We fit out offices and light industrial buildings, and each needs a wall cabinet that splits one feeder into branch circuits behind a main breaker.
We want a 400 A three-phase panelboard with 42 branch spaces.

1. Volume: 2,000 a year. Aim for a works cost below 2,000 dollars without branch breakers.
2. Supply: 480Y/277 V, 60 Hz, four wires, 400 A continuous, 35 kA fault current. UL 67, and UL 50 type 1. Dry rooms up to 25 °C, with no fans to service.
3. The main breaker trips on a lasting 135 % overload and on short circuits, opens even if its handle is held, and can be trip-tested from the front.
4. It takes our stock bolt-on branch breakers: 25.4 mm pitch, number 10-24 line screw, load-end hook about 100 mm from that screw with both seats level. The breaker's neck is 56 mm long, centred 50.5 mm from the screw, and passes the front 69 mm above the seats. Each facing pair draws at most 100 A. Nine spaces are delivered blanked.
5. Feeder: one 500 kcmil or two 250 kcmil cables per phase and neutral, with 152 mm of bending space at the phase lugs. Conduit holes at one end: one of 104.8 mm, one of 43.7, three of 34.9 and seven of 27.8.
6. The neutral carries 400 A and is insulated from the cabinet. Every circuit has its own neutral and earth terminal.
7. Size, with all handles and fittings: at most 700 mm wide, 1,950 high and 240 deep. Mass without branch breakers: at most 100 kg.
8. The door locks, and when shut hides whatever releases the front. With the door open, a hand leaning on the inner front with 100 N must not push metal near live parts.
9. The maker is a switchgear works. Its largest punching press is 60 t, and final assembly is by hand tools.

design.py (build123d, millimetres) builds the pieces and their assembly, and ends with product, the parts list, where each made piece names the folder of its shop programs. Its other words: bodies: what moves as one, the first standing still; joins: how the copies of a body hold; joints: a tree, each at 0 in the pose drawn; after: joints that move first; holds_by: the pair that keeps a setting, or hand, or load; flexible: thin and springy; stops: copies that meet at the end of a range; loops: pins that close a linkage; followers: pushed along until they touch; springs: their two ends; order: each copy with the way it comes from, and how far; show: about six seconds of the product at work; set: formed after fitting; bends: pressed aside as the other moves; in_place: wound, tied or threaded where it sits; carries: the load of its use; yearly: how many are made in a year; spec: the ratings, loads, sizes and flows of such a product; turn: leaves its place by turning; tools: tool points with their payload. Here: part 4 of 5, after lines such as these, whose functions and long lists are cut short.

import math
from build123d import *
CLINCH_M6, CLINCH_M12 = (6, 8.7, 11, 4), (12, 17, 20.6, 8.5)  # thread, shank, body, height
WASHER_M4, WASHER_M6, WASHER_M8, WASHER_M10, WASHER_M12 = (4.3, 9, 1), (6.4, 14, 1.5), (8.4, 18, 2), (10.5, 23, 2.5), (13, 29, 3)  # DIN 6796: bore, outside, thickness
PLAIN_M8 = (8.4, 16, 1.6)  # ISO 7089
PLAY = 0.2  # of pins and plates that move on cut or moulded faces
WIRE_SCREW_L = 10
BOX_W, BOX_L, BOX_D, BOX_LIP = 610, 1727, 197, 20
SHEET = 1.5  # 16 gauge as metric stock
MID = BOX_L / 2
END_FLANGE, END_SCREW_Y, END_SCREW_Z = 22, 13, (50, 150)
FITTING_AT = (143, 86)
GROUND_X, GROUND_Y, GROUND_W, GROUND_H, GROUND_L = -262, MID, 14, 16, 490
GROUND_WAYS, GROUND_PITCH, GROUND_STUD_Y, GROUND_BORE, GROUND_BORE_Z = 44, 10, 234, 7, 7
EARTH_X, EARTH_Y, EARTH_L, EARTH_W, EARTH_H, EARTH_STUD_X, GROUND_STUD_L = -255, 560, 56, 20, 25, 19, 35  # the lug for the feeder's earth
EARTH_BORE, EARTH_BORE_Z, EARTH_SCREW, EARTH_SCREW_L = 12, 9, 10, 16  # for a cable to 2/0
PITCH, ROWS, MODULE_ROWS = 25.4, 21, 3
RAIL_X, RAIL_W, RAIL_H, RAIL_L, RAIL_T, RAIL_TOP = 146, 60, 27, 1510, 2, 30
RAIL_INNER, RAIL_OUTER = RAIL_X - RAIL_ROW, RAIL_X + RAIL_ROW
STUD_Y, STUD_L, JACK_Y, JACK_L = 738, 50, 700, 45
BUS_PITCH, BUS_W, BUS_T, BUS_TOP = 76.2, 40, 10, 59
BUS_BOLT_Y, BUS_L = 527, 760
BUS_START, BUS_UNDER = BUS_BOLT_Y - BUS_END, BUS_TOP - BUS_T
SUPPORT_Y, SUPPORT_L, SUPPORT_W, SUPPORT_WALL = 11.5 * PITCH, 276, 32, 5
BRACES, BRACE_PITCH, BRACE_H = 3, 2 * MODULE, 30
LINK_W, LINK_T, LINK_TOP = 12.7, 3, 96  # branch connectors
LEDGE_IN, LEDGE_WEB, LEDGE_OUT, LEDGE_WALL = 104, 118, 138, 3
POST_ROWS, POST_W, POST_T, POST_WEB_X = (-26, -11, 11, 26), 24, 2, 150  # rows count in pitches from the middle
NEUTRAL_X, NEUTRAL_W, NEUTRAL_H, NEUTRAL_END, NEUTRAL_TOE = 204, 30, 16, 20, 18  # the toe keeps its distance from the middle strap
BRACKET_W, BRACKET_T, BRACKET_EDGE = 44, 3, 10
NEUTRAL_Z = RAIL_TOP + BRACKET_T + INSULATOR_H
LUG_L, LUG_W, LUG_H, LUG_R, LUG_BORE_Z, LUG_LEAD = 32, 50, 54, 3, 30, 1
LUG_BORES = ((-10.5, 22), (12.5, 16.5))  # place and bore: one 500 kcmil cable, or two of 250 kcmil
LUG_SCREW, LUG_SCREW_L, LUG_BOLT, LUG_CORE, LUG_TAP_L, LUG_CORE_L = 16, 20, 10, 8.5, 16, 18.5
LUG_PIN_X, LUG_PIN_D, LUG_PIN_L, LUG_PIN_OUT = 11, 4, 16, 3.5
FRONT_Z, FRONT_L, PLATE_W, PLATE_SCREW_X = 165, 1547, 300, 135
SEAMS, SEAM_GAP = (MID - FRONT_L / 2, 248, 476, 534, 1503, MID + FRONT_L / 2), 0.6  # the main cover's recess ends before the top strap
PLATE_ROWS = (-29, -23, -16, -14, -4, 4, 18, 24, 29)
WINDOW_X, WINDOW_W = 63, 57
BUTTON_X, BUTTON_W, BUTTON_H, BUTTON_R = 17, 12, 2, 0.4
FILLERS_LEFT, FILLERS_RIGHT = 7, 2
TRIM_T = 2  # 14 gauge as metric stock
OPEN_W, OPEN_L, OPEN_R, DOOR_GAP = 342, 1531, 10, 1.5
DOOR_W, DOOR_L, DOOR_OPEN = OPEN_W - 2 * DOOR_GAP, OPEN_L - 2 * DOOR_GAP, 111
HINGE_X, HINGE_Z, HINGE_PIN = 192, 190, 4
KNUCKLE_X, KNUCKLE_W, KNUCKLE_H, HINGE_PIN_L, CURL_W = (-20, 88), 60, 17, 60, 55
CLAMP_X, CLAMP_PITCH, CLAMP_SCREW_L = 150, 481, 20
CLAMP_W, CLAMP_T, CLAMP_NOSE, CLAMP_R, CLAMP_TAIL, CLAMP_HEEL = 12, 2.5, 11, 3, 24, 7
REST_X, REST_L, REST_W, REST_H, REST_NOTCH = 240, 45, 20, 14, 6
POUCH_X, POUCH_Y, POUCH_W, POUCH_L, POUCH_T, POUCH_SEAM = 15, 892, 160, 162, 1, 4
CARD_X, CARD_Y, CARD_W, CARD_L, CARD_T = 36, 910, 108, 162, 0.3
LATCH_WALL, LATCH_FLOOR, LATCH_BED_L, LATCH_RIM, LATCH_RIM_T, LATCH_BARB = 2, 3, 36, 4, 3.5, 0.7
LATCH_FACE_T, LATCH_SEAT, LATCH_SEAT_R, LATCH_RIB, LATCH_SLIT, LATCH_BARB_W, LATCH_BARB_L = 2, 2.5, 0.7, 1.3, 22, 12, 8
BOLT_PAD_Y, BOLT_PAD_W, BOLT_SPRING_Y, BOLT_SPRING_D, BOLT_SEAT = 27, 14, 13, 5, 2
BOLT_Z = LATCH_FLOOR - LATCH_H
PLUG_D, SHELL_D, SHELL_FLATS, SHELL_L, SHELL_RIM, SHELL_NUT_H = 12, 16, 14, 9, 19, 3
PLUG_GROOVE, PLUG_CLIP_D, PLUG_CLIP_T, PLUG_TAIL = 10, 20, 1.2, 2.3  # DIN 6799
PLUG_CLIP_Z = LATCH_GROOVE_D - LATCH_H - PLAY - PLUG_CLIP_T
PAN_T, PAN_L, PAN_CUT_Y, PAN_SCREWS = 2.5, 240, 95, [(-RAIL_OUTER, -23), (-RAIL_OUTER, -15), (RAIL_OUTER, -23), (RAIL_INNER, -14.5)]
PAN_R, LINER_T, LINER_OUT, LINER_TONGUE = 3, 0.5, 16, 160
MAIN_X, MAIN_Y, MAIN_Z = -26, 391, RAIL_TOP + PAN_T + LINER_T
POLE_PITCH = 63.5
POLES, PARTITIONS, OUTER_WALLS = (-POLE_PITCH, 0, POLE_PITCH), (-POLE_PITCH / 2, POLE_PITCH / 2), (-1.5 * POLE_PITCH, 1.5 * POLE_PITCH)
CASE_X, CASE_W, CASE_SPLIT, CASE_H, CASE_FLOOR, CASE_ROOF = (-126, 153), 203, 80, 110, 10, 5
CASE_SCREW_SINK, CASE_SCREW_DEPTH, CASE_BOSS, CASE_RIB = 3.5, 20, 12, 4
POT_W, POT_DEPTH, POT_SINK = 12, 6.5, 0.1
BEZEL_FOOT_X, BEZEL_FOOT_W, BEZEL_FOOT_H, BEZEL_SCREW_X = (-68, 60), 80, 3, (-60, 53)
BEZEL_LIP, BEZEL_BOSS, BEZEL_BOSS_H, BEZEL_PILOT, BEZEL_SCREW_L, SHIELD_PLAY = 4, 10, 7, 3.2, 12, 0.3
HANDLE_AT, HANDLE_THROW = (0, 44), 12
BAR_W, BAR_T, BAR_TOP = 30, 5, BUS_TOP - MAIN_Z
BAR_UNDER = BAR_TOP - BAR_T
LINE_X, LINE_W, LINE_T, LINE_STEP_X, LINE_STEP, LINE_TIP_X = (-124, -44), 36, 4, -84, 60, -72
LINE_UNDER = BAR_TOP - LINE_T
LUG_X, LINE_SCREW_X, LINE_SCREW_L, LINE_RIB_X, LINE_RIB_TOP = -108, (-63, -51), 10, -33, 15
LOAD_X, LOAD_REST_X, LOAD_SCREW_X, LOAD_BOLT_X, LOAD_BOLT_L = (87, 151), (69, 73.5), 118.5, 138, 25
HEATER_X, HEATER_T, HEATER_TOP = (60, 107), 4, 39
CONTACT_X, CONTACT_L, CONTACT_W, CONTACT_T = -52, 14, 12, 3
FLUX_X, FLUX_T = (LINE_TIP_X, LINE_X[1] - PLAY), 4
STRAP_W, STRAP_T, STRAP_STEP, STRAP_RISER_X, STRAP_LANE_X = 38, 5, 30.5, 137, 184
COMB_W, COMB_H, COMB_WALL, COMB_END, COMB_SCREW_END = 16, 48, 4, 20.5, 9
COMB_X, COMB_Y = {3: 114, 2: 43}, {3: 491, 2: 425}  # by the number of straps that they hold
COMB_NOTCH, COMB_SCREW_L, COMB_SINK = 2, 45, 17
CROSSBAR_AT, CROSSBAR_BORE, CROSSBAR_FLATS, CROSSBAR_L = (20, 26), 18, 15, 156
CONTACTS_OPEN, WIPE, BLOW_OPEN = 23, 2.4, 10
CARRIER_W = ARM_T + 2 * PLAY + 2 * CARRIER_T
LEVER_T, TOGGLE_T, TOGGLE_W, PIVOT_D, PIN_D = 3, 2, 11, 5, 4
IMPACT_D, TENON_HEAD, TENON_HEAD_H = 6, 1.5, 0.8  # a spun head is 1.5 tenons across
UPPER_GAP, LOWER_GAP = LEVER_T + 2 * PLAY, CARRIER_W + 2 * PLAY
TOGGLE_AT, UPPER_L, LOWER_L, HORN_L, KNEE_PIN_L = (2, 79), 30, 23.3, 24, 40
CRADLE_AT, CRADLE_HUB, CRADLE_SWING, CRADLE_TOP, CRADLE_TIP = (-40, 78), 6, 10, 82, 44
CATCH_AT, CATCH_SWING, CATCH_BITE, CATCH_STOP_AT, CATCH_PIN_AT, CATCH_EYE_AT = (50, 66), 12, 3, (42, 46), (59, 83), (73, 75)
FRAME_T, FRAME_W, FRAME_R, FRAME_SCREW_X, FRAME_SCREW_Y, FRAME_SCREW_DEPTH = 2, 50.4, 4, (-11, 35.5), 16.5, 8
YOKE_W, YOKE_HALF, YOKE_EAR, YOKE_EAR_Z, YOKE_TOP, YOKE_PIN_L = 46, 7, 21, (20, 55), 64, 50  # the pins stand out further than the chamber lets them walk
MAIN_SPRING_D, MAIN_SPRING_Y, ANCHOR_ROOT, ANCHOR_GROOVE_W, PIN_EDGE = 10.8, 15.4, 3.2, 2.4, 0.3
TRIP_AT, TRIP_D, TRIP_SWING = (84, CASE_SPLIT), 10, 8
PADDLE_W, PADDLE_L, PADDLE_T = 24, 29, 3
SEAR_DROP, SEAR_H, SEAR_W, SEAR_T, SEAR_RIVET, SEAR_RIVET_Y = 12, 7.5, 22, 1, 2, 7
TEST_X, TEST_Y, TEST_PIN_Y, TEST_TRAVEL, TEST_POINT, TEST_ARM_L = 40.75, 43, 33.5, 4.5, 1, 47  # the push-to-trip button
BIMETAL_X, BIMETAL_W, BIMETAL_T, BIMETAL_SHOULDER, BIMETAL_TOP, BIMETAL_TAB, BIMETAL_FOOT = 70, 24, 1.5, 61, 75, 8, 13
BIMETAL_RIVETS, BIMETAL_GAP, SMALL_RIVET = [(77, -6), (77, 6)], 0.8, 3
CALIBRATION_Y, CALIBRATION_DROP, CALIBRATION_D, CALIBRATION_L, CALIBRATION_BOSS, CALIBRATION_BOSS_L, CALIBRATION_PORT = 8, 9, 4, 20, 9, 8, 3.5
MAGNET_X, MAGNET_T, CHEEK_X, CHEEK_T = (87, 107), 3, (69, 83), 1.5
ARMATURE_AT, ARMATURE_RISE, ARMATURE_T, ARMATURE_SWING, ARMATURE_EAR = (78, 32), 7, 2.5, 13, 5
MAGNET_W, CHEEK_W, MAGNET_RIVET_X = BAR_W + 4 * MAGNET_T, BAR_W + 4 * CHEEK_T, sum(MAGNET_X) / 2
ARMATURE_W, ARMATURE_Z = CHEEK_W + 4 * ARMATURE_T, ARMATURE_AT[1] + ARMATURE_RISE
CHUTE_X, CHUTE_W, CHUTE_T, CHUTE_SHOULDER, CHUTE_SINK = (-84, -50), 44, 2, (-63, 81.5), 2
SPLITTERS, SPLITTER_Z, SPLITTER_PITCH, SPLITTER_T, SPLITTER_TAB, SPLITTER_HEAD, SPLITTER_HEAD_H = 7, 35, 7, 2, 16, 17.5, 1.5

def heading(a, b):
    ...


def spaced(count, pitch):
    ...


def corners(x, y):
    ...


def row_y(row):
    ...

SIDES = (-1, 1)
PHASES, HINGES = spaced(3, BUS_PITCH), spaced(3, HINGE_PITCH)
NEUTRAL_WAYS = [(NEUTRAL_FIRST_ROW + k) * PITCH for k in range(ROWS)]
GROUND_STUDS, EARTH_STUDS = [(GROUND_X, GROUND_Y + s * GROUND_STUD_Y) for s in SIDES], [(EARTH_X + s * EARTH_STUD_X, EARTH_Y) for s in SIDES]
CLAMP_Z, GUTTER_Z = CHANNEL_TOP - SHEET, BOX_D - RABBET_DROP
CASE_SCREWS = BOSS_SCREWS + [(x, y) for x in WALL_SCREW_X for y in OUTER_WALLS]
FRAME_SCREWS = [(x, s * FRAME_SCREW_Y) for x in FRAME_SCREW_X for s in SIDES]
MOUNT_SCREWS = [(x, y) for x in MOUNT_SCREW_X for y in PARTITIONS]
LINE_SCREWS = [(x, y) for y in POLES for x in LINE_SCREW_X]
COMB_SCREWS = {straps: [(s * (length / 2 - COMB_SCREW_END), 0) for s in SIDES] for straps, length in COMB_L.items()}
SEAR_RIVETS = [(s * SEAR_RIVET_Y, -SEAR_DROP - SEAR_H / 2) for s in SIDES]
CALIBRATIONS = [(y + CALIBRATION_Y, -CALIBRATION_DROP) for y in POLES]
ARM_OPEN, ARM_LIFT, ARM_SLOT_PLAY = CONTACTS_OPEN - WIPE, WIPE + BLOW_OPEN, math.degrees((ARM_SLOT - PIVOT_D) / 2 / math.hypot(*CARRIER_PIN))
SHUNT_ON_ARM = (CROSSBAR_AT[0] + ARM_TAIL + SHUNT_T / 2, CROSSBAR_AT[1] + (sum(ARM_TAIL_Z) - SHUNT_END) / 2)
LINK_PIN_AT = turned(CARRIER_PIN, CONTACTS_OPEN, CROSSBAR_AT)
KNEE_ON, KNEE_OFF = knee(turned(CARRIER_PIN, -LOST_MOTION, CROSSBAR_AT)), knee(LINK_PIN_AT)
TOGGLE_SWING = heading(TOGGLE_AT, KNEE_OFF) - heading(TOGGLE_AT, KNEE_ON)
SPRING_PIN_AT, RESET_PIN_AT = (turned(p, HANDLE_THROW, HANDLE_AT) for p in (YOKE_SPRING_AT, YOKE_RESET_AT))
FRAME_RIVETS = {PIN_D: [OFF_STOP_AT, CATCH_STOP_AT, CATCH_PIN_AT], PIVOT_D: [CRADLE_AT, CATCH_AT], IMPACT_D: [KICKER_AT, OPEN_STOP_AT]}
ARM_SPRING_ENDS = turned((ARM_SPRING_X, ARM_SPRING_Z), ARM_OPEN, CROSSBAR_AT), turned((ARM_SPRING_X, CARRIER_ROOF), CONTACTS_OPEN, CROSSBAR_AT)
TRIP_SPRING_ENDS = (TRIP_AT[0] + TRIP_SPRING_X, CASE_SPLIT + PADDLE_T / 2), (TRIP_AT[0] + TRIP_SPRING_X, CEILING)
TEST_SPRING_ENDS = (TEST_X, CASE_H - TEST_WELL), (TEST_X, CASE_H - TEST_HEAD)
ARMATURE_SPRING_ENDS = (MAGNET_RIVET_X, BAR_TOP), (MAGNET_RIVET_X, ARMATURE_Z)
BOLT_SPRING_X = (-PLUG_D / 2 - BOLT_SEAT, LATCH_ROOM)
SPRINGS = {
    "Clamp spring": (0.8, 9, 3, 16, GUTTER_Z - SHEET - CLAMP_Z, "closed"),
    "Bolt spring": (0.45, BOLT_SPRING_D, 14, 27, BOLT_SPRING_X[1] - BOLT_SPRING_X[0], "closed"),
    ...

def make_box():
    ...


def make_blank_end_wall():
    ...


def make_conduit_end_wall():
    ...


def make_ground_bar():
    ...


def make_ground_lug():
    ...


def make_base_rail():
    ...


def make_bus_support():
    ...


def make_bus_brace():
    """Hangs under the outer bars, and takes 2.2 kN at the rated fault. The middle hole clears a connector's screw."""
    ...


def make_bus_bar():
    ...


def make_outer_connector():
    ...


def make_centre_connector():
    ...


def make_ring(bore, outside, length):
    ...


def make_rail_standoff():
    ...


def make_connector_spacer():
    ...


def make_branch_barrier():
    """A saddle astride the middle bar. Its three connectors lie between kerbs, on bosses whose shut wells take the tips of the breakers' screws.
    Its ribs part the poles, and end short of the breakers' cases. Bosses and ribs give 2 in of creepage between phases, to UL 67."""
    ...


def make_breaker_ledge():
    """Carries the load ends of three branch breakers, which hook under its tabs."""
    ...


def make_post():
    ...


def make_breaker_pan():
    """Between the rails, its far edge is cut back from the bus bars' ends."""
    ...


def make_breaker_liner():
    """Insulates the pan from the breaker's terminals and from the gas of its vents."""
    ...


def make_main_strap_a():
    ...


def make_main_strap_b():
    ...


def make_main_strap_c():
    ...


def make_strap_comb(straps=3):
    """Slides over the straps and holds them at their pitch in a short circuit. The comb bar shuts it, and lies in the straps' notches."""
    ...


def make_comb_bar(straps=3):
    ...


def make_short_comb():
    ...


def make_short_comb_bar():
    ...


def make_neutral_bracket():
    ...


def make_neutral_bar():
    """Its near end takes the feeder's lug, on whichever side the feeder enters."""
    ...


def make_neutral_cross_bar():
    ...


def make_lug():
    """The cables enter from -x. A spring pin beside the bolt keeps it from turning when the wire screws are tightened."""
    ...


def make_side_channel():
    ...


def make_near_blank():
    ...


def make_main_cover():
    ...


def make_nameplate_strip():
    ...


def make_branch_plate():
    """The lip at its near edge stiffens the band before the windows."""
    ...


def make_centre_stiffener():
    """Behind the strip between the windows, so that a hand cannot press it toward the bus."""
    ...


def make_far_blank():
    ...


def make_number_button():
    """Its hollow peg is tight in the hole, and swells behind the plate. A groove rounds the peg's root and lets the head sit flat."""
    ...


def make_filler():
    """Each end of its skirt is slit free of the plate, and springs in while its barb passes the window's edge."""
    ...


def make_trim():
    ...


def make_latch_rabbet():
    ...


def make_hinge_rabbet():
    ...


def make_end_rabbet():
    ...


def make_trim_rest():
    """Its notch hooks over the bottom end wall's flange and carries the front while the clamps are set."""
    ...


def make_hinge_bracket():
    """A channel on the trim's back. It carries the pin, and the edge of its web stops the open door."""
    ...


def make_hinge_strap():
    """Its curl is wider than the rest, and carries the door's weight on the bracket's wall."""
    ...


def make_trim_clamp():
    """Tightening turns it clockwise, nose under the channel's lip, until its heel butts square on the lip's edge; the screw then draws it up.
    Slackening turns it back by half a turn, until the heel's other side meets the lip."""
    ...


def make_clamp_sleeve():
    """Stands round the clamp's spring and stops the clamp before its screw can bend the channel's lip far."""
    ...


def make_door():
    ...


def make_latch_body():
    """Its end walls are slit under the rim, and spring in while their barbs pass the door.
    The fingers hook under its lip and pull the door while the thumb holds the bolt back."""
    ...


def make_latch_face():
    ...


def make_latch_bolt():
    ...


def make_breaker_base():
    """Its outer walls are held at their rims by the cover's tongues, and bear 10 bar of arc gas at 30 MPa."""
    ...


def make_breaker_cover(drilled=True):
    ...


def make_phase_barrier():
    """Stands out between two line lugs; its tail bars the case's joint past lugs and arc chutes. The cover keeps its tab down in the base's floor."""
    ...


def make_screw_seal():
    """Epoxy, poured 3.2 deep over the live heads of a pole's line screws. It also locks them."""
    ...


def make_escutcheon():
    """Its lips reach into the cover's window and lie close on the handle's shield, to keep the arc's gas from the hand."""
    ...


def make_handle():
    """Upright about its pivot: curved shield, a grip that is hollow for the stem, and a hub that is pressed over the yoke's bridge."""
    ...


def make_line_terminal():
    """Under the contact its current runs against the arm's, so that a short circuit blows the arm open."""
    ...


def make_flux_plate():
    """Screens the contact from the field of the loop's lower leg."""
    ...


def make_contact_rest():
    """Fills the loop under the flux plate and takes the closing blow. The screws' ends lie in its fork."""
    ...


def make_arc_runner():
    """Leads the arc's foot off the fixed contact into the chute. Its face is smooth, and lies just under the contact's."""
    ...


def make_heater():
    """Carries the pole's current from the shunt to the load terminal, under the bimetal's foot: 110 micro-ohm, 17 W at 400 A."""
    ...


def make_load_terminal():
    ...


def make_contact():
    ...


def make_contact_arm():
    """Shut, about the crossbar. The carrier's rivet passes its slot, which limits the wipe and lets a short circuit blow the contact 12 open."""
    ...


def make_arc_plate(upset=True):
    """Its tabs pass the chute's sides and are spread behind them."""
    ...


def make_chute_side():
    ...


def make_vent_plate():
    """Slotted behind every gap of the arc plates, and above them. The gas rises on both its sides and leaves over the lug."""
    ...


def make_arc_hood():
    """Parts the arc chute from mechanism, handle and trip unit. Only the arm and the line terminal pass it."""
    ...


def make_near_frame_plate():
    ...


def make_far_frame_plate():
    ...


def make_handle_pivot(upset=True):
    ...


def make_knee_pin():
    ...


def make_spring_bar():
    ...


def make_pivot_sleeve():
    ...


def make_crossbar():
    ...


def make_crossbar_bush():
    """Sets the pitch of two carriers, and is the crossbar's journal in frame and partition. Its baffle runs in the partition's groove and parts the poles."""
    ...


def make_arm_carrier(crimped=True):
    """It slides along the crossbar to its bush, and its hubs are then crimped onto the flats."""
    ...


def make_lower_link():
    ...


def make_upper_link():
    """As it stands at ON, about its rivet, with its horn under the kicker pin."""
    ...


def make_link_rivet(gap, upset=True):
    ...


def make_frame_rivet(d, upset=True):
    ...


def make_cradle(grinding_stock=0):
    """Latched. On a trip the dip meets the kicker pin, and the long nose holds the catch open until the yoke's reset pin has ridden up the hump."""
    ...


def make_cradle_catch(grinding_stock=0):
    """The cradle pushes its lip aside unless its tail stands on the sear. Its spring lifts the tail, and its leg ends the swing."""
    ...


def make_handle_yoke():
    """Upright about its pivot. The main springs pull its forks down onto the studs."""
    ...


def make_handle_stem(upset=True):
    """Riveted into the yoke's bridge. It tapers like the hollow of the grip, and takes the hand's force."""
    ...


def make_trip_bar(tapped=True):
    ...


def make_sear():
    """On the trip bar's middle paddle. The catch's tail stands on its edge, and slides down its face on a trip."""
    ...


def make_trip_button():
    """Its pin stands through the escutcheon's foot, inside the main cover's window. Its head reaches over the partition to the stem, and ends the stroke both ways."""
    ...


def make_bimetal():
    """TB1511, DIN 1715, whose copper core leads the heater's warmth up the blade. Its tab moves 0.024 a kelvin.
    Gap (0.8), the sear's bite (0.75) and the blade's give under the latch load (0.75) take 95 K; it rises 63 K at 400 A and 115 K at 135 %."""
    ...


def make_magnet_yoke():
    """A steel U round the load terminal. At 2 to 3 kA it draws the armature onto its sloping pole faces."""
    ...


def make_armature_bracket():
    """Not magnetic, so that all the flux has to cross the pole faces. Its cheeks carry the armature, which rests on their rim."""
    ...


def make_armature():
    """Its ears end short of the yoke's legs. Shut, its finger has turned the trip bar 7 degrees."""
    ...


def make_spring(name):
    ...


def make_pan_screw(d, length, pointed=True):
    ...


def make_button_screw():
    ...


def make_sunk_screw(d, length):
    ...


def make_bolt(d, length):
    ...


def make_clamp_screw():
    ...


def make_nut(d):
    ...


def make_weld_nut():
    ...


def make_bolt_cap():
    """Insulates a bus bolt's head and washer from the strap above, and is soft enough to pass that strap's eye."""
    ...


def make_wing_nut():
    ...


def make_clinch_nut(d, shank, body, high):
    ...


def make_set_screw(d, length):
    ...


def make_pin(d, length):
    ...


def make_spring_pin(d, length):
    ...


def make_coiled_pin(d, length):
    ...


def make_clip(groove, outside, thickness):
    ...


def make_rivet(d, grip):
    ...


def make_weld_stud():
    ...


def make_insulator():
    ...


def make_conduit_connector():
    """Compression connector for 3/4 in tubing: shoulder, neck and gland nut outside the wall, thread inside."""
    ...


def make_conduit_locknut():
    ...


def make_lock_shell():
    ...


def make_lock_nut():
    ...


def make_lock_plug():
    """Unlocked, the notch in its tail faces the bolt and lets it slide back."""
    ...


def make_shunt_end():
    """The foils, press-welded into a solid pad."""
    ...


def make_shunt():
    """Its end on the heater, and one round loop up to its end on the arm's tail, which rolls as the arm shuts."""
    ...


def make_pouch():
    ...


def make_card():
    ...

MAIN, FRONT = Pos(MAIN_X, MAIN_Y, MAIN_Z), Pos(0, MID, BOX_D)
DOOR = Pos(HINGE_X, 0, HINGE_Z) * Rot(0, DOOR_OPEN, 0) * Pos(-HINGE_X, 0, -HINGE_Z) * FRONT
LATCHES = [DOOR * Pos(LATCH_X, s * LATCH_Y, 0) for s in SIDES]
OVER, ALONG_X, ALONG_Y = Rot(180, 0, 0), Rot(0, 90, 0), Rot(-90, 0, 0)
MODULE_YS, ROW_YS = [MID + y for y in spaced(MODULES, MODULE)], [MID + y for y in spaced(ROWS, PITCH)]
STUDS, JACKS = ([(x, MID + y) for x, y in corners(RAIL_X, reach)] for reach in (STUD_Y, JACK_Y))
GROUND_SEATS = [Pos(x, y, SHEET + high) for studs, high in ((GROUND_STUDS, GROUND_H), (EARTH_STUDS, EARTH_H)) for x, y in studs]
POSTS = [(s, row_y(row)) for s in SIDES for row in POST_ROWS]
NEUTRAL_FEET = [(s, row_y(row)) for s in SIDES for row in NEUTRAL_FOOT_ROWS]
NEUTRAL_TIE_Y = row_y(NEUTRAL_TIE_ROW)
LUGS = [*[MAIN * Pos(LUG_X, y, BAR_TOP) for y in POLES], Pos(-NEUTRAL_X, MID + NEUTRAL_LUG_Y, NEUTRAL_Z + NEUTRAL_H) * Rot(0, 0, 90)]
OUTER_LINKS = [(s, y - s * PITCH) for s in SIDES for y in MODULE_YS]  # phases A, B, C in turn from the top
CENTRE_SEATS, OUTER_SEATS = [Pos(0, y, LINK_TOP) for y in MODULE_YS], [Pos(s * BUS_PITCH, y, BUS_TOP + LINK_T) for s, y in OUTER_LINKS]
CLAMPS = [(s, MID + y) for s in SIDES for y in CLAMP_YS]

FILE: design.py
FILLERS = [(-WINDOW_X, y) for y in ROW_YS[:FILLERS_LEFT]] + [(WINDOW_X, y) for y in ROW_YS[:FILLERS_RIGHT]]
UPPER_Y, LOWER_Y = (UPPER_GAP + TOGGLE_T) / 2, (LOWER_GAP + TOGGLE_T) / 2
COMBS = {straps: [Pos(x, y, BUS_TOP) * Rot(0, 0, angle) * Pos(COMB_NOTCH - STRAP_W / 2, 0, level * STRAP_STEP + STRAP_T / 2) * ALONG_X
                  for x, y, angle, level in ((COMB_X[straps], BUS_BOLT_Y, 90, 2 - (straps - 1) / 2), (STRAP_LANE_X, COMB_Y[straps], 0, (straps - 1) / 2))] for straps in COMB_X}
BRACE_YS = [MID + y for y in spaced(BRACES, BRACE_PITCH)]


def handed(side, x, y, z):
    """A place on the right (1), or turned about to the left (-1)."""
    return Pos(side * x, y, z) * Rot(0, 0, 90 - 90 * side)


def in_main(point=(0, 0), y=0, angle=0):
    return MAIN * Pos(point[0], y, point[1]) * Rot(0, angle, 0)


def stretched(a, b, y=0):
    return in_main(a, y, 90 - heading(a, b))


if __name__ == "__main__":
    sheet_screw, frame_screw, pan_screw, terminal_screw = make_pan_screw(4.2, 9.5), make_pan_screw(4.8, 9.5), make_pan_screw(4.8, 13), make_pan_screw(4.8, 16)
    long_screw, cover_screw, bezel_screw = make_pan_screw(5.5, 22), make_pan_screw(4.2, 45), make_sunk_screw(4, BEZEL_SCREW_L)
    outer_screw, centre_screw = make_pan_screw(6, 16, pointed=False), make_pan_screw(6, 50, pointed=False)
    wire_screw, lug_screw, calibration_screw = make_set_screw(6, WIRE_SCREW_L), make_set_screw(LUG_SCREW, LUG_SCREW_L), make_set_screw(CALIBRATION_D, CALIBRATION_L)
    jack_screw, foot_bolt, neutral_bolt, tie_bolt = make_bolt(6, JACK_L), make_bolt(8, 16), make_bolt(8, 30), make_bolt(8, 40)
    lug_bolt, terminal_bolt, bus_bolt, clamp_screw = make_bolt(10, 20), make_bolt(10, LOAD_BOLT_L), make_bolt(12, 30), make_clamp_screw()
    nut = {d: make_nut(d) for d in (6, 8, 10)}
    washer_m4, washer_m6, washer_m8, washer_m10, washer_m12 = (make_ring(*size) for size in (WASHER_M4, WASHER_M6, WASHER_M8, WASHER_M10, WASHER_M12))
    plain_m8 = make_ring(*PLAIN_M8)
    weld_stud, ground_stud, wing_nut, standoff = make_weld_stud(), make_pin(6, GROUND_STUD_L), make_wing_nut(), make_rail_standoff()
    jack_nut, bus_nut, weld_nut = make_clinch_nut(*CLINCH_M6), make_clinch_nut(*CLINCH_M12), make_weld_nut()
    hinge_pin, carrier_rivet, magnet_rivet = make_coiled_pin(HINGE_PIN, HINGE_PIN_L), make_rivet(PIVOT_D, CARRIER_W), make_rivet(SMALL_RIVET, BAR_T + HEATER_T + MAGNET_T)
    bimetal_rivet, armature_rivet, seat_rivet = (make_rivet(SMALL_RIVET, grip) for grip in (BIMETAL_T + HEATER_T + CHEEK_T, ARMATURE_W, ARMATURE_T))
    stop_pin, pivot_pin, impact_pin = (make_frame_rivet(d) for d in (PIN_D, PIVOT_D, IMPACT_D))
    spring = {name: make_spring(name) for name in SPRINGS}
    rail, bus_support, bus_brace, bus_bar, post = make_base_rail(), make_bus_support(), make_bus_brace(), make_bus_bar(), make_post()
    outer_connector, centre_connector, spacer = make_outer_connector(), make_centre_connector(), make_connector_spacer()
    barrier, ledge, lug, lug_pin = make_branch_barrier(), make_breaker_ledge(), make_lug(), make_spring_pin(LUG_PIN_D, LUG_PIN_L)
    neutral_bracket, insulator, neutral_bar = make_neutral_bracket(), make_insulator(), make_neutral_bar()
    channel, button, filler = make_side_channel(), make_number_button(), make_filler()
    end_rabbet, trim_rest, hinge_bracket, hinge_strap, clamp = make_end_rabbet(), make_trim_rest(), make_hinge_bracket(), make_hinge_strap(), make_trim_clamp()
    clamp_sleeve = make_clamp_sleeve()
    latch_body, latch_face, latch_bolt = make_latch_body(), make_latch_face(), make_latch_bolt()
    lock_shell, lock_plug, lock_nut, lock_clip = make_lock_shell(), make_lock_plug(), make_lock_nut(), make_clip(PLUG_GROOVE, PLUG_CLIP_D, PLUG_CLIP_T)
    comb, comb_bar, short_comb, short_comb_bar, comb_screw = make_strap_comb(), make_comb_bar(), make_short_comb(), make_short_comb_bar(), make_pan_screw(4.8, COMB_SCREW_L)
    phase_barrier, flux_plate, contact_rest = make_phase_barrier(), make_flux_plate(), make_contact_rest()
    line_screw, screw_seal, sear_rivet = make_button_screw(), make_screw_seal(), make_rivet(SEAR_RIVET, SEAR_T + PADDLE_T)
    heater, shunt_end, arc_hood, crossbar_bush = make_heater(), make_shunt_end(), make_arc_hood(), make_crossbar_bush()
    line_terminal, load_terminal, contact, arm, shunt = make_line_terminal(), make_load_terminal(), make_contact(), make_contact_arm(), make_shunt()
    arc_runner, arc_plate, chute_side, vent_plate = make_arc_runner(), make_arc_plate(), make_chute_side(), make_vent_plate()
    carrier, lower_link, upper_link, handle_pivot = make_arm_carrier(), make_lower_link(), make_upper_link(), make_handle_pivot()
    sleeve, bimetal, magnet_yoke, armature, armature_bracket = make_pivot_sleeve(), make_bimetal(), make_magnet_yoke(), make_armature(), make_armature_bracket()

    assembly = Compound(children=[
        Pos(0, MID, 0) * make_box(),  # Box-1
        Pos(0, 0, 0) * make_conduit_end_wall(),  # Conduit end wall-1
        handed(-1, 0, BOX_L, 0) * make_blank_end_wall(),  # Blank end wall-1
        *[handed(s, BOX_W / 2, y, z) * ALONG_X * frame_screw for y in (END_SCREW_Y, BOX_L - END_SCREW_Y) for s in SIDES for z in END_SCREW_Z],  # End wall screw

        Pos(FITTING_AT[0], 0, FITTING_AT[1]) * Rot(90, 0, 0) * make_conduit_connector(),  # Conduit connector-1
        Pos(FITTING_AT[0], SHEET, FITTING_AT[1]) * ALONG_Y * make_conduit_locknut(),  # Conduit locknut-1
        *[Pos(x, y, SHEET) * weld_stud for x, y in STUDS],  # Interior stud
        *[Pos(x, y, SHEET) * standoff for x, y in STUDS],  # Rail standoff
        *[Pos(x, y, 0) * ground_stud for x, y in GROUND_STUDS + EARTH_STUDS],  # Ground stud
        Pos(GROUND_X, GROUND_Y, SHEET) * make_ground_bar(),  # Ground bar-1
        Pos(EARTH_X, EARTH_Y, SHEET) * make_ground_lug(),  # Ground lug-1
        Pos(EARTH_X, EARTH_Y, SHEET + EARTH_BORE_Z + EARTH_BORE / 2 + EARTH_SCREW_L) * make_set_screw(EARTH_SCREW, EARTH_SCREW_L),  # Ground lug screw-1
        *[place * washer_m6 for place in GROUND_SEATS],  # Ground washer
        *[place * Pos(0, 0, WASHER_M6[2]) * nut[6] for place in GROUND_SEATS],  # Ground nut
        *[Pos(GROUND_X, GROUND_Y + y, 2 * SHEET + GROUND_H) * wire_screw for y in spaced(GROUND_WAYS, GROUND_PITCH)],  # Ground wire screw

        *[handed(s, RAIL_X, MID, RAIL_TOP) * rail for s in SIDES],  # Base rail
        *[Pos(x, y, RAIL_TOP - RAIL_T) * OVER * jack_nut for x, y in JACKS],  # Jacking nut
        *[Pos(x, y, SHEET + JACK_L) * jack_screw for x, y in JACKS],  # Jacking screw
        *[Pos(x, y, RAIL_TOP) * nut[6] for x, y in JACKS],  # Jacking locknut
        *[Pos(x, y, RAIL_TOP) * wing_nut for x, y in STUDS],  # Wing nut
        *[Pos(0, MID + s * SUPPORT_Y, RAIL_TOP) * bus_support for s in SIDES],  # Bus support
        *[Pos(x, MID + y, RAIL_TOP + SUPPORT_WALL) * pan_screw for x, y in corners(RAIL_INNER, SUPPORT_Y)],  # Support screw
        *[Pos(x, BUS_START, BUS_UNDER) * bus_bar for x in PHASES],  # Bus bar
        *[Pos(x, MID + s * SUPPORT_Y, BUS_TOP) * long_screw for x in PHASES for s in SIDES],  # Bus screw
        *[Pos(0, y, BUS_UNDER - BRACE_H) * bus_brace for y in BRACE_YS],  # Bus brace
        *[Pos(s * BUS_PITCH, y, BUS_UNDER - SUPPORT_WALL) * OVER * outer_screw for y in BRACE_YS for s in SIDES],  # Brace screw
        *[Pos(0, y, BUS_TOP) * barrier for y in MODULE_YS],  # Branch barrier
        *[Pos(0, y, BUS_TOP) * spacer for y in MODULE_YS],  # Connector spacer
        *[Pos(0, y, LINK_TOP - LINK_T) * centre_connector for y in MODULE_YS],  # Centre connector
        *[handed(s, 0, y, BUS_TOP) * outer_connector for s, y in OUTER_LINKS],  # Outer connector
        *[place * washer_m6 for place in CENTRE_SEATS + OUTER_SEATS],  # Connector washer
        *[place * Pos(0, 0, WASHER_M6[2]) * centre_screw for place in CENTRE_SEATS],  # Centre connector screw
        *[place * Pos(0, 0, WASHER_M6[2]) * outer_screw for place in OUTER_SEATS],  # Outer connector screw
        *[handed(s, 0, y, RAIL_TOP) * ledge for s in SIDES for y in MODULE_YS],  # Breaker ledge
        *[Pos(s * RAIL_INNER, y + s * PITCH / 2, RAIL_TOP + LEDGE_WALL) * pan_screw for s in SIDES for y in MODULE_YS],  # Ledge screw
        *[handed(s, 0, y, RAIL_TOP) * post for s, y in POSTS],  # Post
        *[Pos(s * RAIL_OUTER, y, RAIL_TOP + POST_T) * frame_screw for s, y in POSTS],  # Post screw
        *[handed(s, NEUTRAL_X, y, RAIL_TOP) * neutral_bracket for s, y in NEUTRAL_FEET],  # Neutral bracket
        *[Pos(s * RAIL_OUTER, y + dy, RAIL_TOP + BRACKET_T) * pan_screw for s, y in NEUTRAL_FEET for dy in spaced(2, PITCH)],  # Bracket screw
        *[Pos(s * NEUTRAL_X, y, RAIL_TOP + BRACKET_T) * insulator for s, y in NEUTRAL_FEET],  # Neutral insulator
        *[Pos(s * NEUTRAL_X, y, RAIL_TOP) * OVER * foot_bolt for s, y in NEUTRAL_FEET],  # Insulator bolt
        *[Pos(s * NEUTRAL_X, MID, NEUTRAL_Z) * neutral_bar for s in SIDES],  # Neutral bar
        *[Pos(s * NEUTRAL_X, MID + y, NEUTRAL_Z + NEUTRAL_H + 1) * wire_screw for s in SIDES for y in NEUTRAL_WAYS],  # Neutral wire screw
        Pos(0, NEUTRAL_TIE_Y, NEUTRAL_Z - BUS_T) * make_neutral_cross_bar(),  # Neutral cross bar-1
        *[Pos(s * NEUTRAL_X, y, NEUTRAL_Z + NEUTRAL_H) * washer_m8 for s, y in NEUTRAL_FEET + [(s, NEUTRAL_TIE_Y) for s in SIDES]],  # Neutral washer
        *[Pos(s * NEUTRAL_X, y, NEUTRAL_Z + NEUTRAL_H + WASHER_M8[2]) * neutral_bolt for s, y in NEUTRAL_FEET],  # Neutral bolt
        *[Pos(s * NEUTRAL_X, NEUTRAL_TIE_Y, NEUTRAL_Z + NEUTRAL_H + WASHER_M8[2]) * tie_bolt for s in SIDES],  # Cross bar bolt
        *[Pos(s * NEUTRAL_X, NEUTRAL_TIE_Y, NEUTRAL_Z - BUS_T) * OVER * plain_m8 for s in SIDES],  # Cross bar washer
        *[Pos(s * NEUTRAL_X, NEUTRAL_TIE_Y, NEUTRAL_Z - BUS_T - PLAIN_M8[2]) * OVER * nut[8] for s in SIDES],  # Cross bar nut
        *[place * lug for place in LUGS],  # Lug
        *[place * Pos(LUG_PIN_X, 0, -LUG_PIN_OUT) * lug_pin for place in LUGS],  # Lug pin
        *[place * Pos(0, y, LUG_H + 1) * lug_screw for place in LUGS for y, _ in LUG_BORES],  # Lug screw
        *[in_main((LUG_X, LINE_UNDER), y) * OVER * washer_m10 for y in POLES],  # Lug washer
        LUGS[-1] * Pos(0, 0, -NEUTRAL_H) * OVER * washer_m10,  # Lug washer-4
        *[in_main((LUG_X, LINE_UNDER - WASHER_M10[2]), y) * OVER * lug_bolt for y in POLES],  # Lug bolt
        LUGS[-1] * Pos(0, 0, -NEUTRAL_H - WASHER_M10[2]) * OVER * make_bolt(10, 30),  # Neutral lug bolt-1
        Pos(0, MAIN_Y, RAIL_TOP) * make_breaker_pan(),  # Breaker pan-1
        *[Pos(x, row_y(row), RAIL_TOP + PAN_T) * pan_screw for x, row in PAN_SCREWS],  # Pan screw
        in_main((0, -LINER_T)) * make_breaker_liner(),  # Breaker liner-1
        *[in_main((x, -PAN_T - LINER_T), y) * OVER * long_screw for x, y in MOUNT_SCREWS],  # Breaker mounting screw
        Pos(0, MAIN_Y, BUS_TOP) * make_main_strap_a(),  # Main strap A-1
        Pos(0, MAIN_Y, BUS_TOP) * make_main_strap_b(),  # Main strap B-1
        Pos(0, MAIN_Y, BUS_TOP) * make_main_strap_c(),  # Main strap C-1
        *[in_main((LOAD_BOLT_X, BAR_TOP + STRAP_T), y) * washer_m10 for y in POLES],  # Load washer
        *[in_main((LOAD_BOLT_X, BAR_TOP + STRAP_T + WASHER_M10[2]), y) * terminal_bolt for y in POLES],  # Load bolt
        *[in_main((LOAD_BOLT_X, BAR_UNDER), y) * OVER * nut[10] for y in POLES],  # Load nut
        *[Pos(x, BUS_BOLT_Y, BUS_TOP + STRAP_T) * washer_m12 for x in PHASES],  # Bus washer
        *[Pos(x, BUS_BOLT_Y, BUS_TOP + STRAP_T + WASHER_M12[2]) * bus_bolt for x in PHASES],  # Bus bolt
        Pos(PHASES[-1], BUS_BOLT_Y, BUS_TOP + STRAP_T) * make_bolt_cap(),  # Bolt cap-1
        *[Pos(x, BUS_BOLT_Y, BUS_UNDER) * OVER * bus_nut for x in PHASES],  # Bus nut
        *[place * comb for place in COMBS[3]],  # Strap comb
        *[place * comb_bar for place in COMBS[3]],  # Comb bar
        *[place * short_comb for place in COMBS[2]],  # Short comb
        *[place * short_comb_bar for place in COMBS[2]],  # Short comb bar
        *[place * Pos(x, y, COMB_H - COMB_SINK) * comb_screw for straps, places in COMBS.items() for place in places for x, y in COMB_SCREWS[straps]],  # Comb screw

        MAIN * make_breaker_base(),  # Breaker base-1
        MAIN * make_breaker_cover(),  # Breaker cover-1
        *[in_main((x, CASE_H - CASE_SCREW_SINK), y) * cover_screw for x, y in CASE_SCREWS],  # Cover screw
        in_main((0, CASE_H)) * make_escutcheon(),  # Escutcheon-1
        *[in_main((x, CASE_H + BEZEL_FOOT_H)) * bezel_screw for x in BEZEL_SCREW_X],  # Escutcheon screw
        *[in_main(y=y) * phase_barrier for y in PARTITIONS],  # Phase barrier
        *[in_main(y=y) * line_terminal for y in POLES],  # Line terminal
        *[in_main((x, POT_DEPTH), y) * OVER * washer_m4 for x, y in LINE_SCREWS],  # Line washer
        *[in_main((x, POT_DEPTH - WASHER_M4[2]), y) * OVER * line_screw for x, y in LINE_SCREWS],  # Line screw
        *[in_main(y=y) * screw_seal for y in POLES],  # Screw seal
        *[in_main((0, CASE_FLOOR + LINE_T), y) * contact_rest for y in POLES],  # Contact rest
        *[in_main((0, LINE_UNDER - FLUX_T), y) * flux_plate for y in POLES],  # Flux plate
        *[in_main(y=y) * heater for y in POLES],  # Heater
        *[in_main((0, BAR_UNDER), y) * load_terminal for y in POLES],  # Load terminal
        *[in_main((0, BAR_TOP), y) * arc_runner for y in POLES],  # Arc runner
        *[in_main((LOAD_SCREW_X, BAR_TOP), y) * terminal_screw for y in POLES],  # Terminal screw
        *[in_main((CONTACT_X, BAR_TOP), y) * contact for y in POLES],  # Fixed contact
        *[in_main(CROSSBAR_AT, y, ARM_OPEN) * Pos(CONTACT_X - CROSSBAR_AT[0], 0, 2 * CONTACT_T) * OVER * contact for y in POLES],  # Moving contact
        *[in_main(CROSSBAR_AT, y, ARM_OPEN) * arm for y in POLES],  # Contact arm
        *[stretched(*ARM_SPRING_ENDS, y) * spring["Contact spring"] for y in POLES],  # Contact spring
        *[in_main(y=y) * shunt for y in POLES],  # Shunt
        *[in_main(SHUNT_ON_ARM, y) * shunt_end for y in POLES],  # Shunt end
        *[in_main((0, SPLITTER_Z + k * SPLITTER_PITCH), y) * arc_plate for y in POLES for k in range(SPLITTERS)],  # Arc plate
        *[in_main(y=y + s * (CHUTE_W + CHUTE_T) / 2) * chute_side for y in POLES for s in SIDES],  # Chute side
        *[in_main((CHUTE_X[0] - CHUTE_T / 2 - PLAY, 0), y) * vent_plate for y in POLES],  # Vent plate
        *[in_main(y=y) * arc_hood for y in POLES],  # Arc hood
        MAIN * make_near_frame_plate(),  # Near frame plate-1
        MAIN * make_far_frame_plate(),  # Far frame plate-1
        *[in_main((x, CASE_FLOOR + FRAME_T), y) * sheet_screw for x, y in FRAME_SCREWS],  # Frame screw
        *[in_main(p) * ALONG_Y * stop_pin for p in FRAME_RIVETS[PIN_D]],  # Stop pin
        *[in_main(p) * ALONG_Y * impact_pin for p in FRAME_RIVETS[IMPACT_D]],  # Impact pin
        *[in_main(HANDLE_AT, s * (FRAME_W / 2 - FRAME_T)) * Rot(90 * s, 0, 0) * handle_pivot for s in SIDES],  # Handle pivot
        in_main(CROSSBAR_AT, 0, CONTACTS_OPEN) * make_crossbar(),  # Crossbar-1
        *[in_main(CROSSBAR_AT, y, CONTACTS_OPEN) * crossbar_bush for y in PARTITIONS],  # Crossbar bush
        *[in_main(CROSSBAR_AT, y, CONTACTS_OPEN) * carrier for y in POLES],  # Arm carrier
        *[in_main(LINK_PIN_AT, s * POLE_PITCH + CARRIER_W / 2) * ALONG_Y * carrier_rivet for s in SIDES],  # Carrier rivet
        in_main(LINK_PIN_AT) * ALONG_Y * make_link_rivet(LOWER_GAP),  # Lower link rivet-1
        *[in_main(LINK_PIN_AT, s * LOWER_Y, -heading(LINK_PIN_AT, KNEE_OFF)) * lower_link for s in SIDES],  # Lower link
        in_main(KNEE_OFF, -KNEE_PIN_L / 2) * ALONG_Y * make_knee_pin(),  # Knee pin-1
        *[in_main(TOGGLE_AT, s * UPPER_Y, -TOGGLE_SWING) * upper_link for s in SIDES],  # Upper link
        in_main(TOGGLE_AT) * ALONG_Y * make_link_rivet(UPPER_GAP),  # Upper link rivet-1
        MAIN * make_cradle(),  # Cradle-1
        MAIN * make_cradle_catch(),  # Cradle catch-1
        *[in_main(p) * ALONG_Y * pivot_pin for p in FRAME_RIVETS[PIVOT_D]],  # Pivot pin
        *[in_main(p, s * LEVER_T / 2) * Rot(-90 * s, 0, 0) * sleeve for p in (CRADLE_AT, CATCH_AT) for s in SIDES],  # Pivot sleeve
        stretched(CATCH_PIN_AT, CATCH_EYE_AT) * spring["Catch spring"],  # Catch spring-1
        in_main(HANDLE_AT, 0, HANDLE_THROW) * make_handle_yoke(),  # Handle yoke-1
        in_main(HANDLE_AT, 0, HANDLE_THROW) * Pos(0, 0, YOKE_TOP) * make_handle_stem(),  # Handle stem-1
        in_main(SPRING_PIN_AT, -YOKE_PIN_L / 2) * ALONG_Y * make_spring_bar(),  # Spring bar-1
        in_main(RESET_PIN_AT, -YOKE_PIN_L / 2) * ALONG_Y * make_pin(PIN_D, YOKE_PIN_L),  # Yoke pin-1
        *[stretched(KNEE_OFF, SPRING_PIN_AT, s * MAIN_SPRING_Y) * spring["Main spring"] for s in SIDES],  # Main spring
        in_main(HANDLE_AT, 0, HANDLE_THROW) * make_handle(),  # Handle-1
        in_main(TRIP_AT) * make_trip_bar(),  # Trip bar-1
        in_main(TRIP_AT) * make_sear(),  # Sear-1
        *[in_main(TRIP_AT) * Pos(PADDLE_T, y, z) * ALONG_X * sear_rivet for y, z in SEAR_RIVETS],  # Sear rivet
        stretched(*TRIP_SPRING_ENDS) * spring["Trip spring"],  # Trip spring-1
        in_main((TEST_X, CASE_H), TEST_Y) * make_trip_button(),  # Trip button-1
        stretched(*TEST_SPRING_ENDS, TEST_Y) * spring["Button spring"],  # Button spring-1
        *[in_main(y=y) * bimetal for y in POLES],  # Bimetal
        *[in_main(y=y) * armature_bracket for y in POLES],  # Armature bracket
        *[in_main((x, BAR_UNDER + BIMETAL_T), y + dy) * bimetal_rivet for y in POLES for x, dy in BIMETAL_RIVETS],  # Bimetal rivet
        *[in_main((BIMETAL_X + BIMETAL_T / 2 + BIMETAL_GAP + CALIBRATION_L, TRIP_AT[1] + z), y, 90) * calibration_screw for y, z in CALIBRATIONS],  # Calibration screw
        *[in_main(y=y) * magnet_yoke for y in POLES],  # Magnet yoke
        *[in_main((MAGNET_RIVET_X, BAR_TOP), y) * magnet_rivet for y in POLES],  # Magnet rivet
        *[in_main(y=y) * armature for y in POLES],  # Armature
        *[in_main(ARMATURE_AT, y + ARMATURE_W / 2) * ALONG_Y * armature_rivet for y in POLES],  # Armature rivet
        *[in_main((MAGNET_RIVET_X, ARMATURE_Z + ARMATURE_T), y) * seat_rivet for y in POLES],  # Seat rivet
        *[stretched(*ARMATURE_SPRING_ENDS, y) * spring["Armature spring"] for y in POLES],  # Armature spring

        *[handed(s, 0, MID, FRONT_Z) * channel for s in SIDES],  # Side channel
        Pos(0, SEAMS[0], FRONT_Z) * make_near_blank(),  # Near blank-1
        Pos(0, SEAMS[1], FRONT_Z) * make_main_cover(),  # Main cover-1
        Pos(0, SEAMS[2], FRONT_Z) * make_nameplate_strip(),  # Nameplate strip-1
        Pos(0, SEAMS[3], FRONT_Z) * make_branch_plate(),  # Branch plate-1
        Pos(0, MID, FRONT_Z - SHEET) * make_centre_stiffener(),  # Centre stiffener-1
        Pos(0, SEAMS[4], FRONT_Z) * make_far_blank(),  # Far blank-1
        *[Pos(s * PLATE_SCREW_X, row_y(row), FRONT_Z) * sheet_screw for s in SIDES for row in PLATE_ROWS],  # Plate screw
        *[Pos(s * PLATE_SCREW_X, y, FRONT_Z) * pan_screw for s, y in POSTS],  # Dead front screw
        *[Pos(s * BUTTON_X, y, FRONT_Z) * button for s in SIDES for y in ROW_YS],  # Number button
        *[Pos(x, y, FRONT_Z) * filler for x, y in FILLERS],  # Filler

        FRONT * make_trim(),  # Trim-1
        FRONT * make_latch_rabbet(),  # Latch rabbet-1
        FRONT * make_hinge_rabbet(),  # Hinge rabbet-1
        *[FRONT * handed(-s, 0, s * OPEN_L / 2, 0) * end_rabbet for s in SIDES],  # End rabbet
        *[Pos(s * REST_X, END_FLANGE, BOX_D) * trim_rest for s in SIDES],  # Trim rest
        *[FRONT * Pos(HINGE_X, y, 0) * hinge_bracket for y in HINGES],  # Hinge bracket
        *[Pos(HINGE_X, MID + y - HINGE_PIN_L / 2, HINGE_Z) * ALONG_Y * hinge_pin for y in HINGES],  # Hinge pin
        *[handed(s, CLAMP_X, y, CLAMP_Z) * clamp for s, y in CLAMPS],  # Trim clamp
        *[Pos(s * CLAMP_X, y, CLAMP_Z - CLAMP_T) * weld_nut for s, y in CLAMPS],  # Clamp nut
        *[Pos(s * CLAMP_X, y, CLAMP_Z) * spring["Clamp spring"] for s, y in CLAMPS],  # Clamp spring
        *[Pos(s * CLAMP_X, y, CLAMP_Z) * clamp_sleeve for s, y in CLAMPS],  # Clamp sleeve
        *[Pos(s * CLAMP_X, y, GUTTER_Z) * clamp_screw for s, y in CLAMPS],  # Clamp screw
        DOOR * make_door(),  # Door-1
        *[Pos(HINGE_X, MID + y, HINGE_Z) * Rot(0, DOOR_OPEN, 0) * hinge_strap for y in HINGES],  # Hinge strap
        DOOR * Pos(POUCH_X, POUCH_Y - MID, 0) * make_pouch(),  # Directory pouch-1
        DOOR * Pos(CARD_X, CARD_Y - MID, -POUCH_T / 2) * make_card(),  # Directory card-1
        *[place * latch_body for place in LATCHES],  # Latch body
        *[place * latch_face for place in LATCHES],  # Latch face
        *[place * latch_bolt for place in LATCHES],  # Latch bolt
        *[place * Pos(BOLT_SPRING_X[0], s * BOLT_SPRING_Y, BOLT_Z + BOLT_SPRING_D / 2) * ALONG_X * spring["Bolt spring"] for place in LATCHES for s in SIDES],  # Bolt spring
        *[place * Pos(0, 0, TRIM_T + LATCH_RIM_T) * lock_shell for place in LATCHES],  # Lock shell
        *[place * lock_plug for place in LATCHES],  # Lock plug
        *[place * Pos(0, 0, TRIM_T + LATCH_RIM_T - LATCH_FACE_T - SHELL_NUT_H) * lock_nut for place in LATCHES],  # Lock nut
        *[place * Pos(0, 0, PLUG_CLIP_Z) * Rot(0, 0, -90) * lock_clip for place in LATCHES],  # Lock clip
    ])


# ---- Product

GREY, BLACK, CASE_GREY = "#a4a7a2 paint", "#2b2b2e plastic", "#9b9c98 plastic"
GALVANISED, PAINTED, PLATED = ("galvanised steel DX51D", "zinc steel"), ("steel DC01", GREY), ("steel DC01", "zinc steel")
ALUMINIUM, COPPER, SILVERED = ("aluminium 6101-T6", "tin"), ("copper ETP", "tin"), ("copper ETP", "silver")
MOULDED, LAMINATE, HARDENED = ("PC V0", BLACK), ("GPO-3 laminate", "#a3382b plastic"), ("case-hardening steel 16MnCr5", "blackened steel")

MADE = {
    GALVANISED: ["Box", "Conduit end wall", "Blank end wall", "Base rail", "Post", "Breaker pan", "Neutral bracket"],
    PAINTED: ["Side channel", "Near blank", "Main cover", "Nameplate strip", "Branch plate", "Centre stiffener", "Far blank", "Trim", "Latch rabbet", "Hinge rabbet", "End rabbet", "Trim rest", "Door"],
    ("structural steel S355", GREY): ["Hinge bracket", "Hinge strap"],
    ("steel DC01", "nickel"): ["Flux plate", "Arc runner"],
    PLATED: ["Arc plate", "Arm carrier", "Magnet yoke", "Armature", "Lower link", "Upper link"],
    ("structural steel S355", "zinc steel"): ["Handle yoke", "Trim clamp"],
    ("stainless steel 304", "stainless steel"): ["Near frame plate", "Far frame plate", "Armature bracket"],  # not magnetic, as each is part of a ring round a phase
    HARDENED: ["Cradle", "Cradle catch"],
    ALUMINIUM: ["Ground bar", "Ground lug", "Bus bar", "Neutral bar", "Neutral cross bar", "Lug"],
    COPPER: ["Outer connector", "Centre connector", "Connector spacer"],
    ("copper ETP", BLACK): ["Main strap A", "Main strap B", "Main strap C"],  # epoxy over tin
    SILVERED: ["Line terminal", "Load terminal"],
    ("copper ETP", "copper"): ["Contact arm"],
    ("manganin copper alloy", "copper"): ["Heater"],
    ("tungsten-copper contact", "silver"): ["Moving contact"],
    ("silver contact AgNi", "silver"): ["Fixed contact"],
    MOULDED: ["Branch barrier", "Breaker ledge", "Filler", "Latch body", "Latch face", "Trip button"],
    ("PA6 V0", BLACK): ["Number button"],
    ("cast epoxy", BLACK): ["Screw seal"],
    ("BMC", CASE_GREY): ["Breaker cover", "Escutcheon"],
    ("BMC", BLACK): ["Bus support", "Bus brace", "Strap comb", "Short comb", "Breaker base", "Arc hood", "Crossbar bush", "Handle", "Trip bar"],
    LAMINATE: ["Chute side", "Vent plate", "Phase barrier", "Comb bar", "Short comb bar", "Contact rest"],
    ("polyester film", "#e6e3d8 plastic"): ["Breaker liner"],
    ("pultruded GRP", "#b9b27a plastic"): ["Crossbar"],
    ("free-cutting steel 11SMnPb30", "zinc steel"): ["Pivot sleeve", "Clamp sleeve"],
    ("cold-heading steel C10C", "zinc steel"): ["Lower link rivet", "Upper link rivet", "Handle stem", "Handle pivot"],
    ("alloy steel 42CrMo4", "blackened steel"): ["Stop pin", "Pivot pin", "Impact pin"],
    ("steel C45", "blackened steel"): ["Knee pin", "Spring bar"],
    ("mild steel S235", "zinc steel"): ["Rail standoff"],
    ("bimetal strip steel", "steel"): ["Bimetal"],
    ("zinc", "zinc"): ["Latch bolt"],
    ("spring steel", "steel"): list(SPRINGS),
    ("spring steel", "blackened steel"): ["Sear"],
}
UPSET = ["Lower link rivet", "Upper link rivet", "Handle stem", "Handle pivot", "Stop pin", "Pivot pin", "Impact pin", "Arm carrier", "Arc plate"]
STANDARD = {
    "TAPPING 4.2x9.5": ["Frame screw", "Plate screw"],
    "TAPPING 4.2x45": ["Cover screw"],
    "TAPPING 4.8x9.5": ["End wall screw", "Post screw"],
    "TAPPING 4.8x13": ["Support screw", "Ledge screw", "Bracket screw", "Pan screw", "Dead front screw"],
    "TAPPING 4.8x16": ["Terminal screw"],
    f"TAPPING 4.8x{COMB_SCREW_L}": ["Comb screw"],
    "TAPPING 5.5x22": ["Bus screw", "Breaker mounting screw"],
    f"ISO7380 M4x{LINE_SCREW_L}": ["Line screw"],
    "ISO7045 M6x16": ["Outer connector screw", "Brace screw"],
    "ISO7045 M6x50": ["Centre connector screw"],
    f"ISO4026 M{CALIBRATION_D}x{CALIBRATION_L}": ["Calibration screw"],  # set under test current; a patch to DIN 267-28 locks it
    f"ISO4026 M{EARTH_SCREW}x{EARTH_SCREW_L}": ["Ground lug screw"],
    f"ISO4026 M6x{WIRE_SCREW_L}": ["Ground wire screw", "Neutral wire screw"],
    f"ISO4026 M{LUG_SCREW}x{LUG_SCREW_L}": ["Lug screw"],
    f"ISO4017 M6x{JACK_L}": ["Jacking screw"],
    "ISO4017 M8x16": ["Insulator bolt"],
    "ISO4017 M8x30": ["Neutral bolt"],
    "ISO4017 M8x40": ["Cross bar bolt"],
    "ISO4017 M10x20": ["Lug bolt"],
    f"ISO4017 M10x{LOAD_BOLT_L}": ["Load bolt"],
    "ISO4017 M10x30": ["Neutral lug bolt"],
    "ISO4017 M12x30": ["Bus bolt"],
    "ISO4032 M6": ["Ground nut", "Jacking locknut"],
    "ISO4032 M8": ["Cross bar nut"],
    "ISO4032 M10": ["Load nut"],
    "ISO7089 M8": ["Cross bar washer"],
    "DIN315 M8": ["Wing nut"],
    "CLINCH M6": ["Jacking nut"],
    f"STUD M6x{GROUND_STUD_L}": ["Ground stud"],
    f"RIVET {PIVOT_D}x{CARRIER_W:g}": ["Carrier rivet"],  # its end is spun over, and leaves the arm free
    f"RIVET {SEAR_RIVET}x{SEAR_T + PADDLE_T:g}": ["Sear rivet"],
    f"RIVET {SMALL_RIVET}x{BAR_T + HEATER_T + MAGNET_T}": ["Magnet rivet"],
    f"RIVET {SMALL_RIVET}x{BIMETAL_T + HEATER_T + CHEEK_T:g}": ["Bimetal rivet"],
    f"RIVET {SMALL_RIVET}x{ARMATURE_T}": ["Seat rivet"],
}


def thread(male, d, pitch, start, end):
    return {"male": male, "d": d, "pitch": pitch, "from": [0, 0, start], "to": [0, 0, end]}


def conical_washer(size):
    return {"bought": f"conical spring washer DIN 6796 M{size}, drawn flat as tightened", "material": "spring steel", "finish": "zinc steel"}
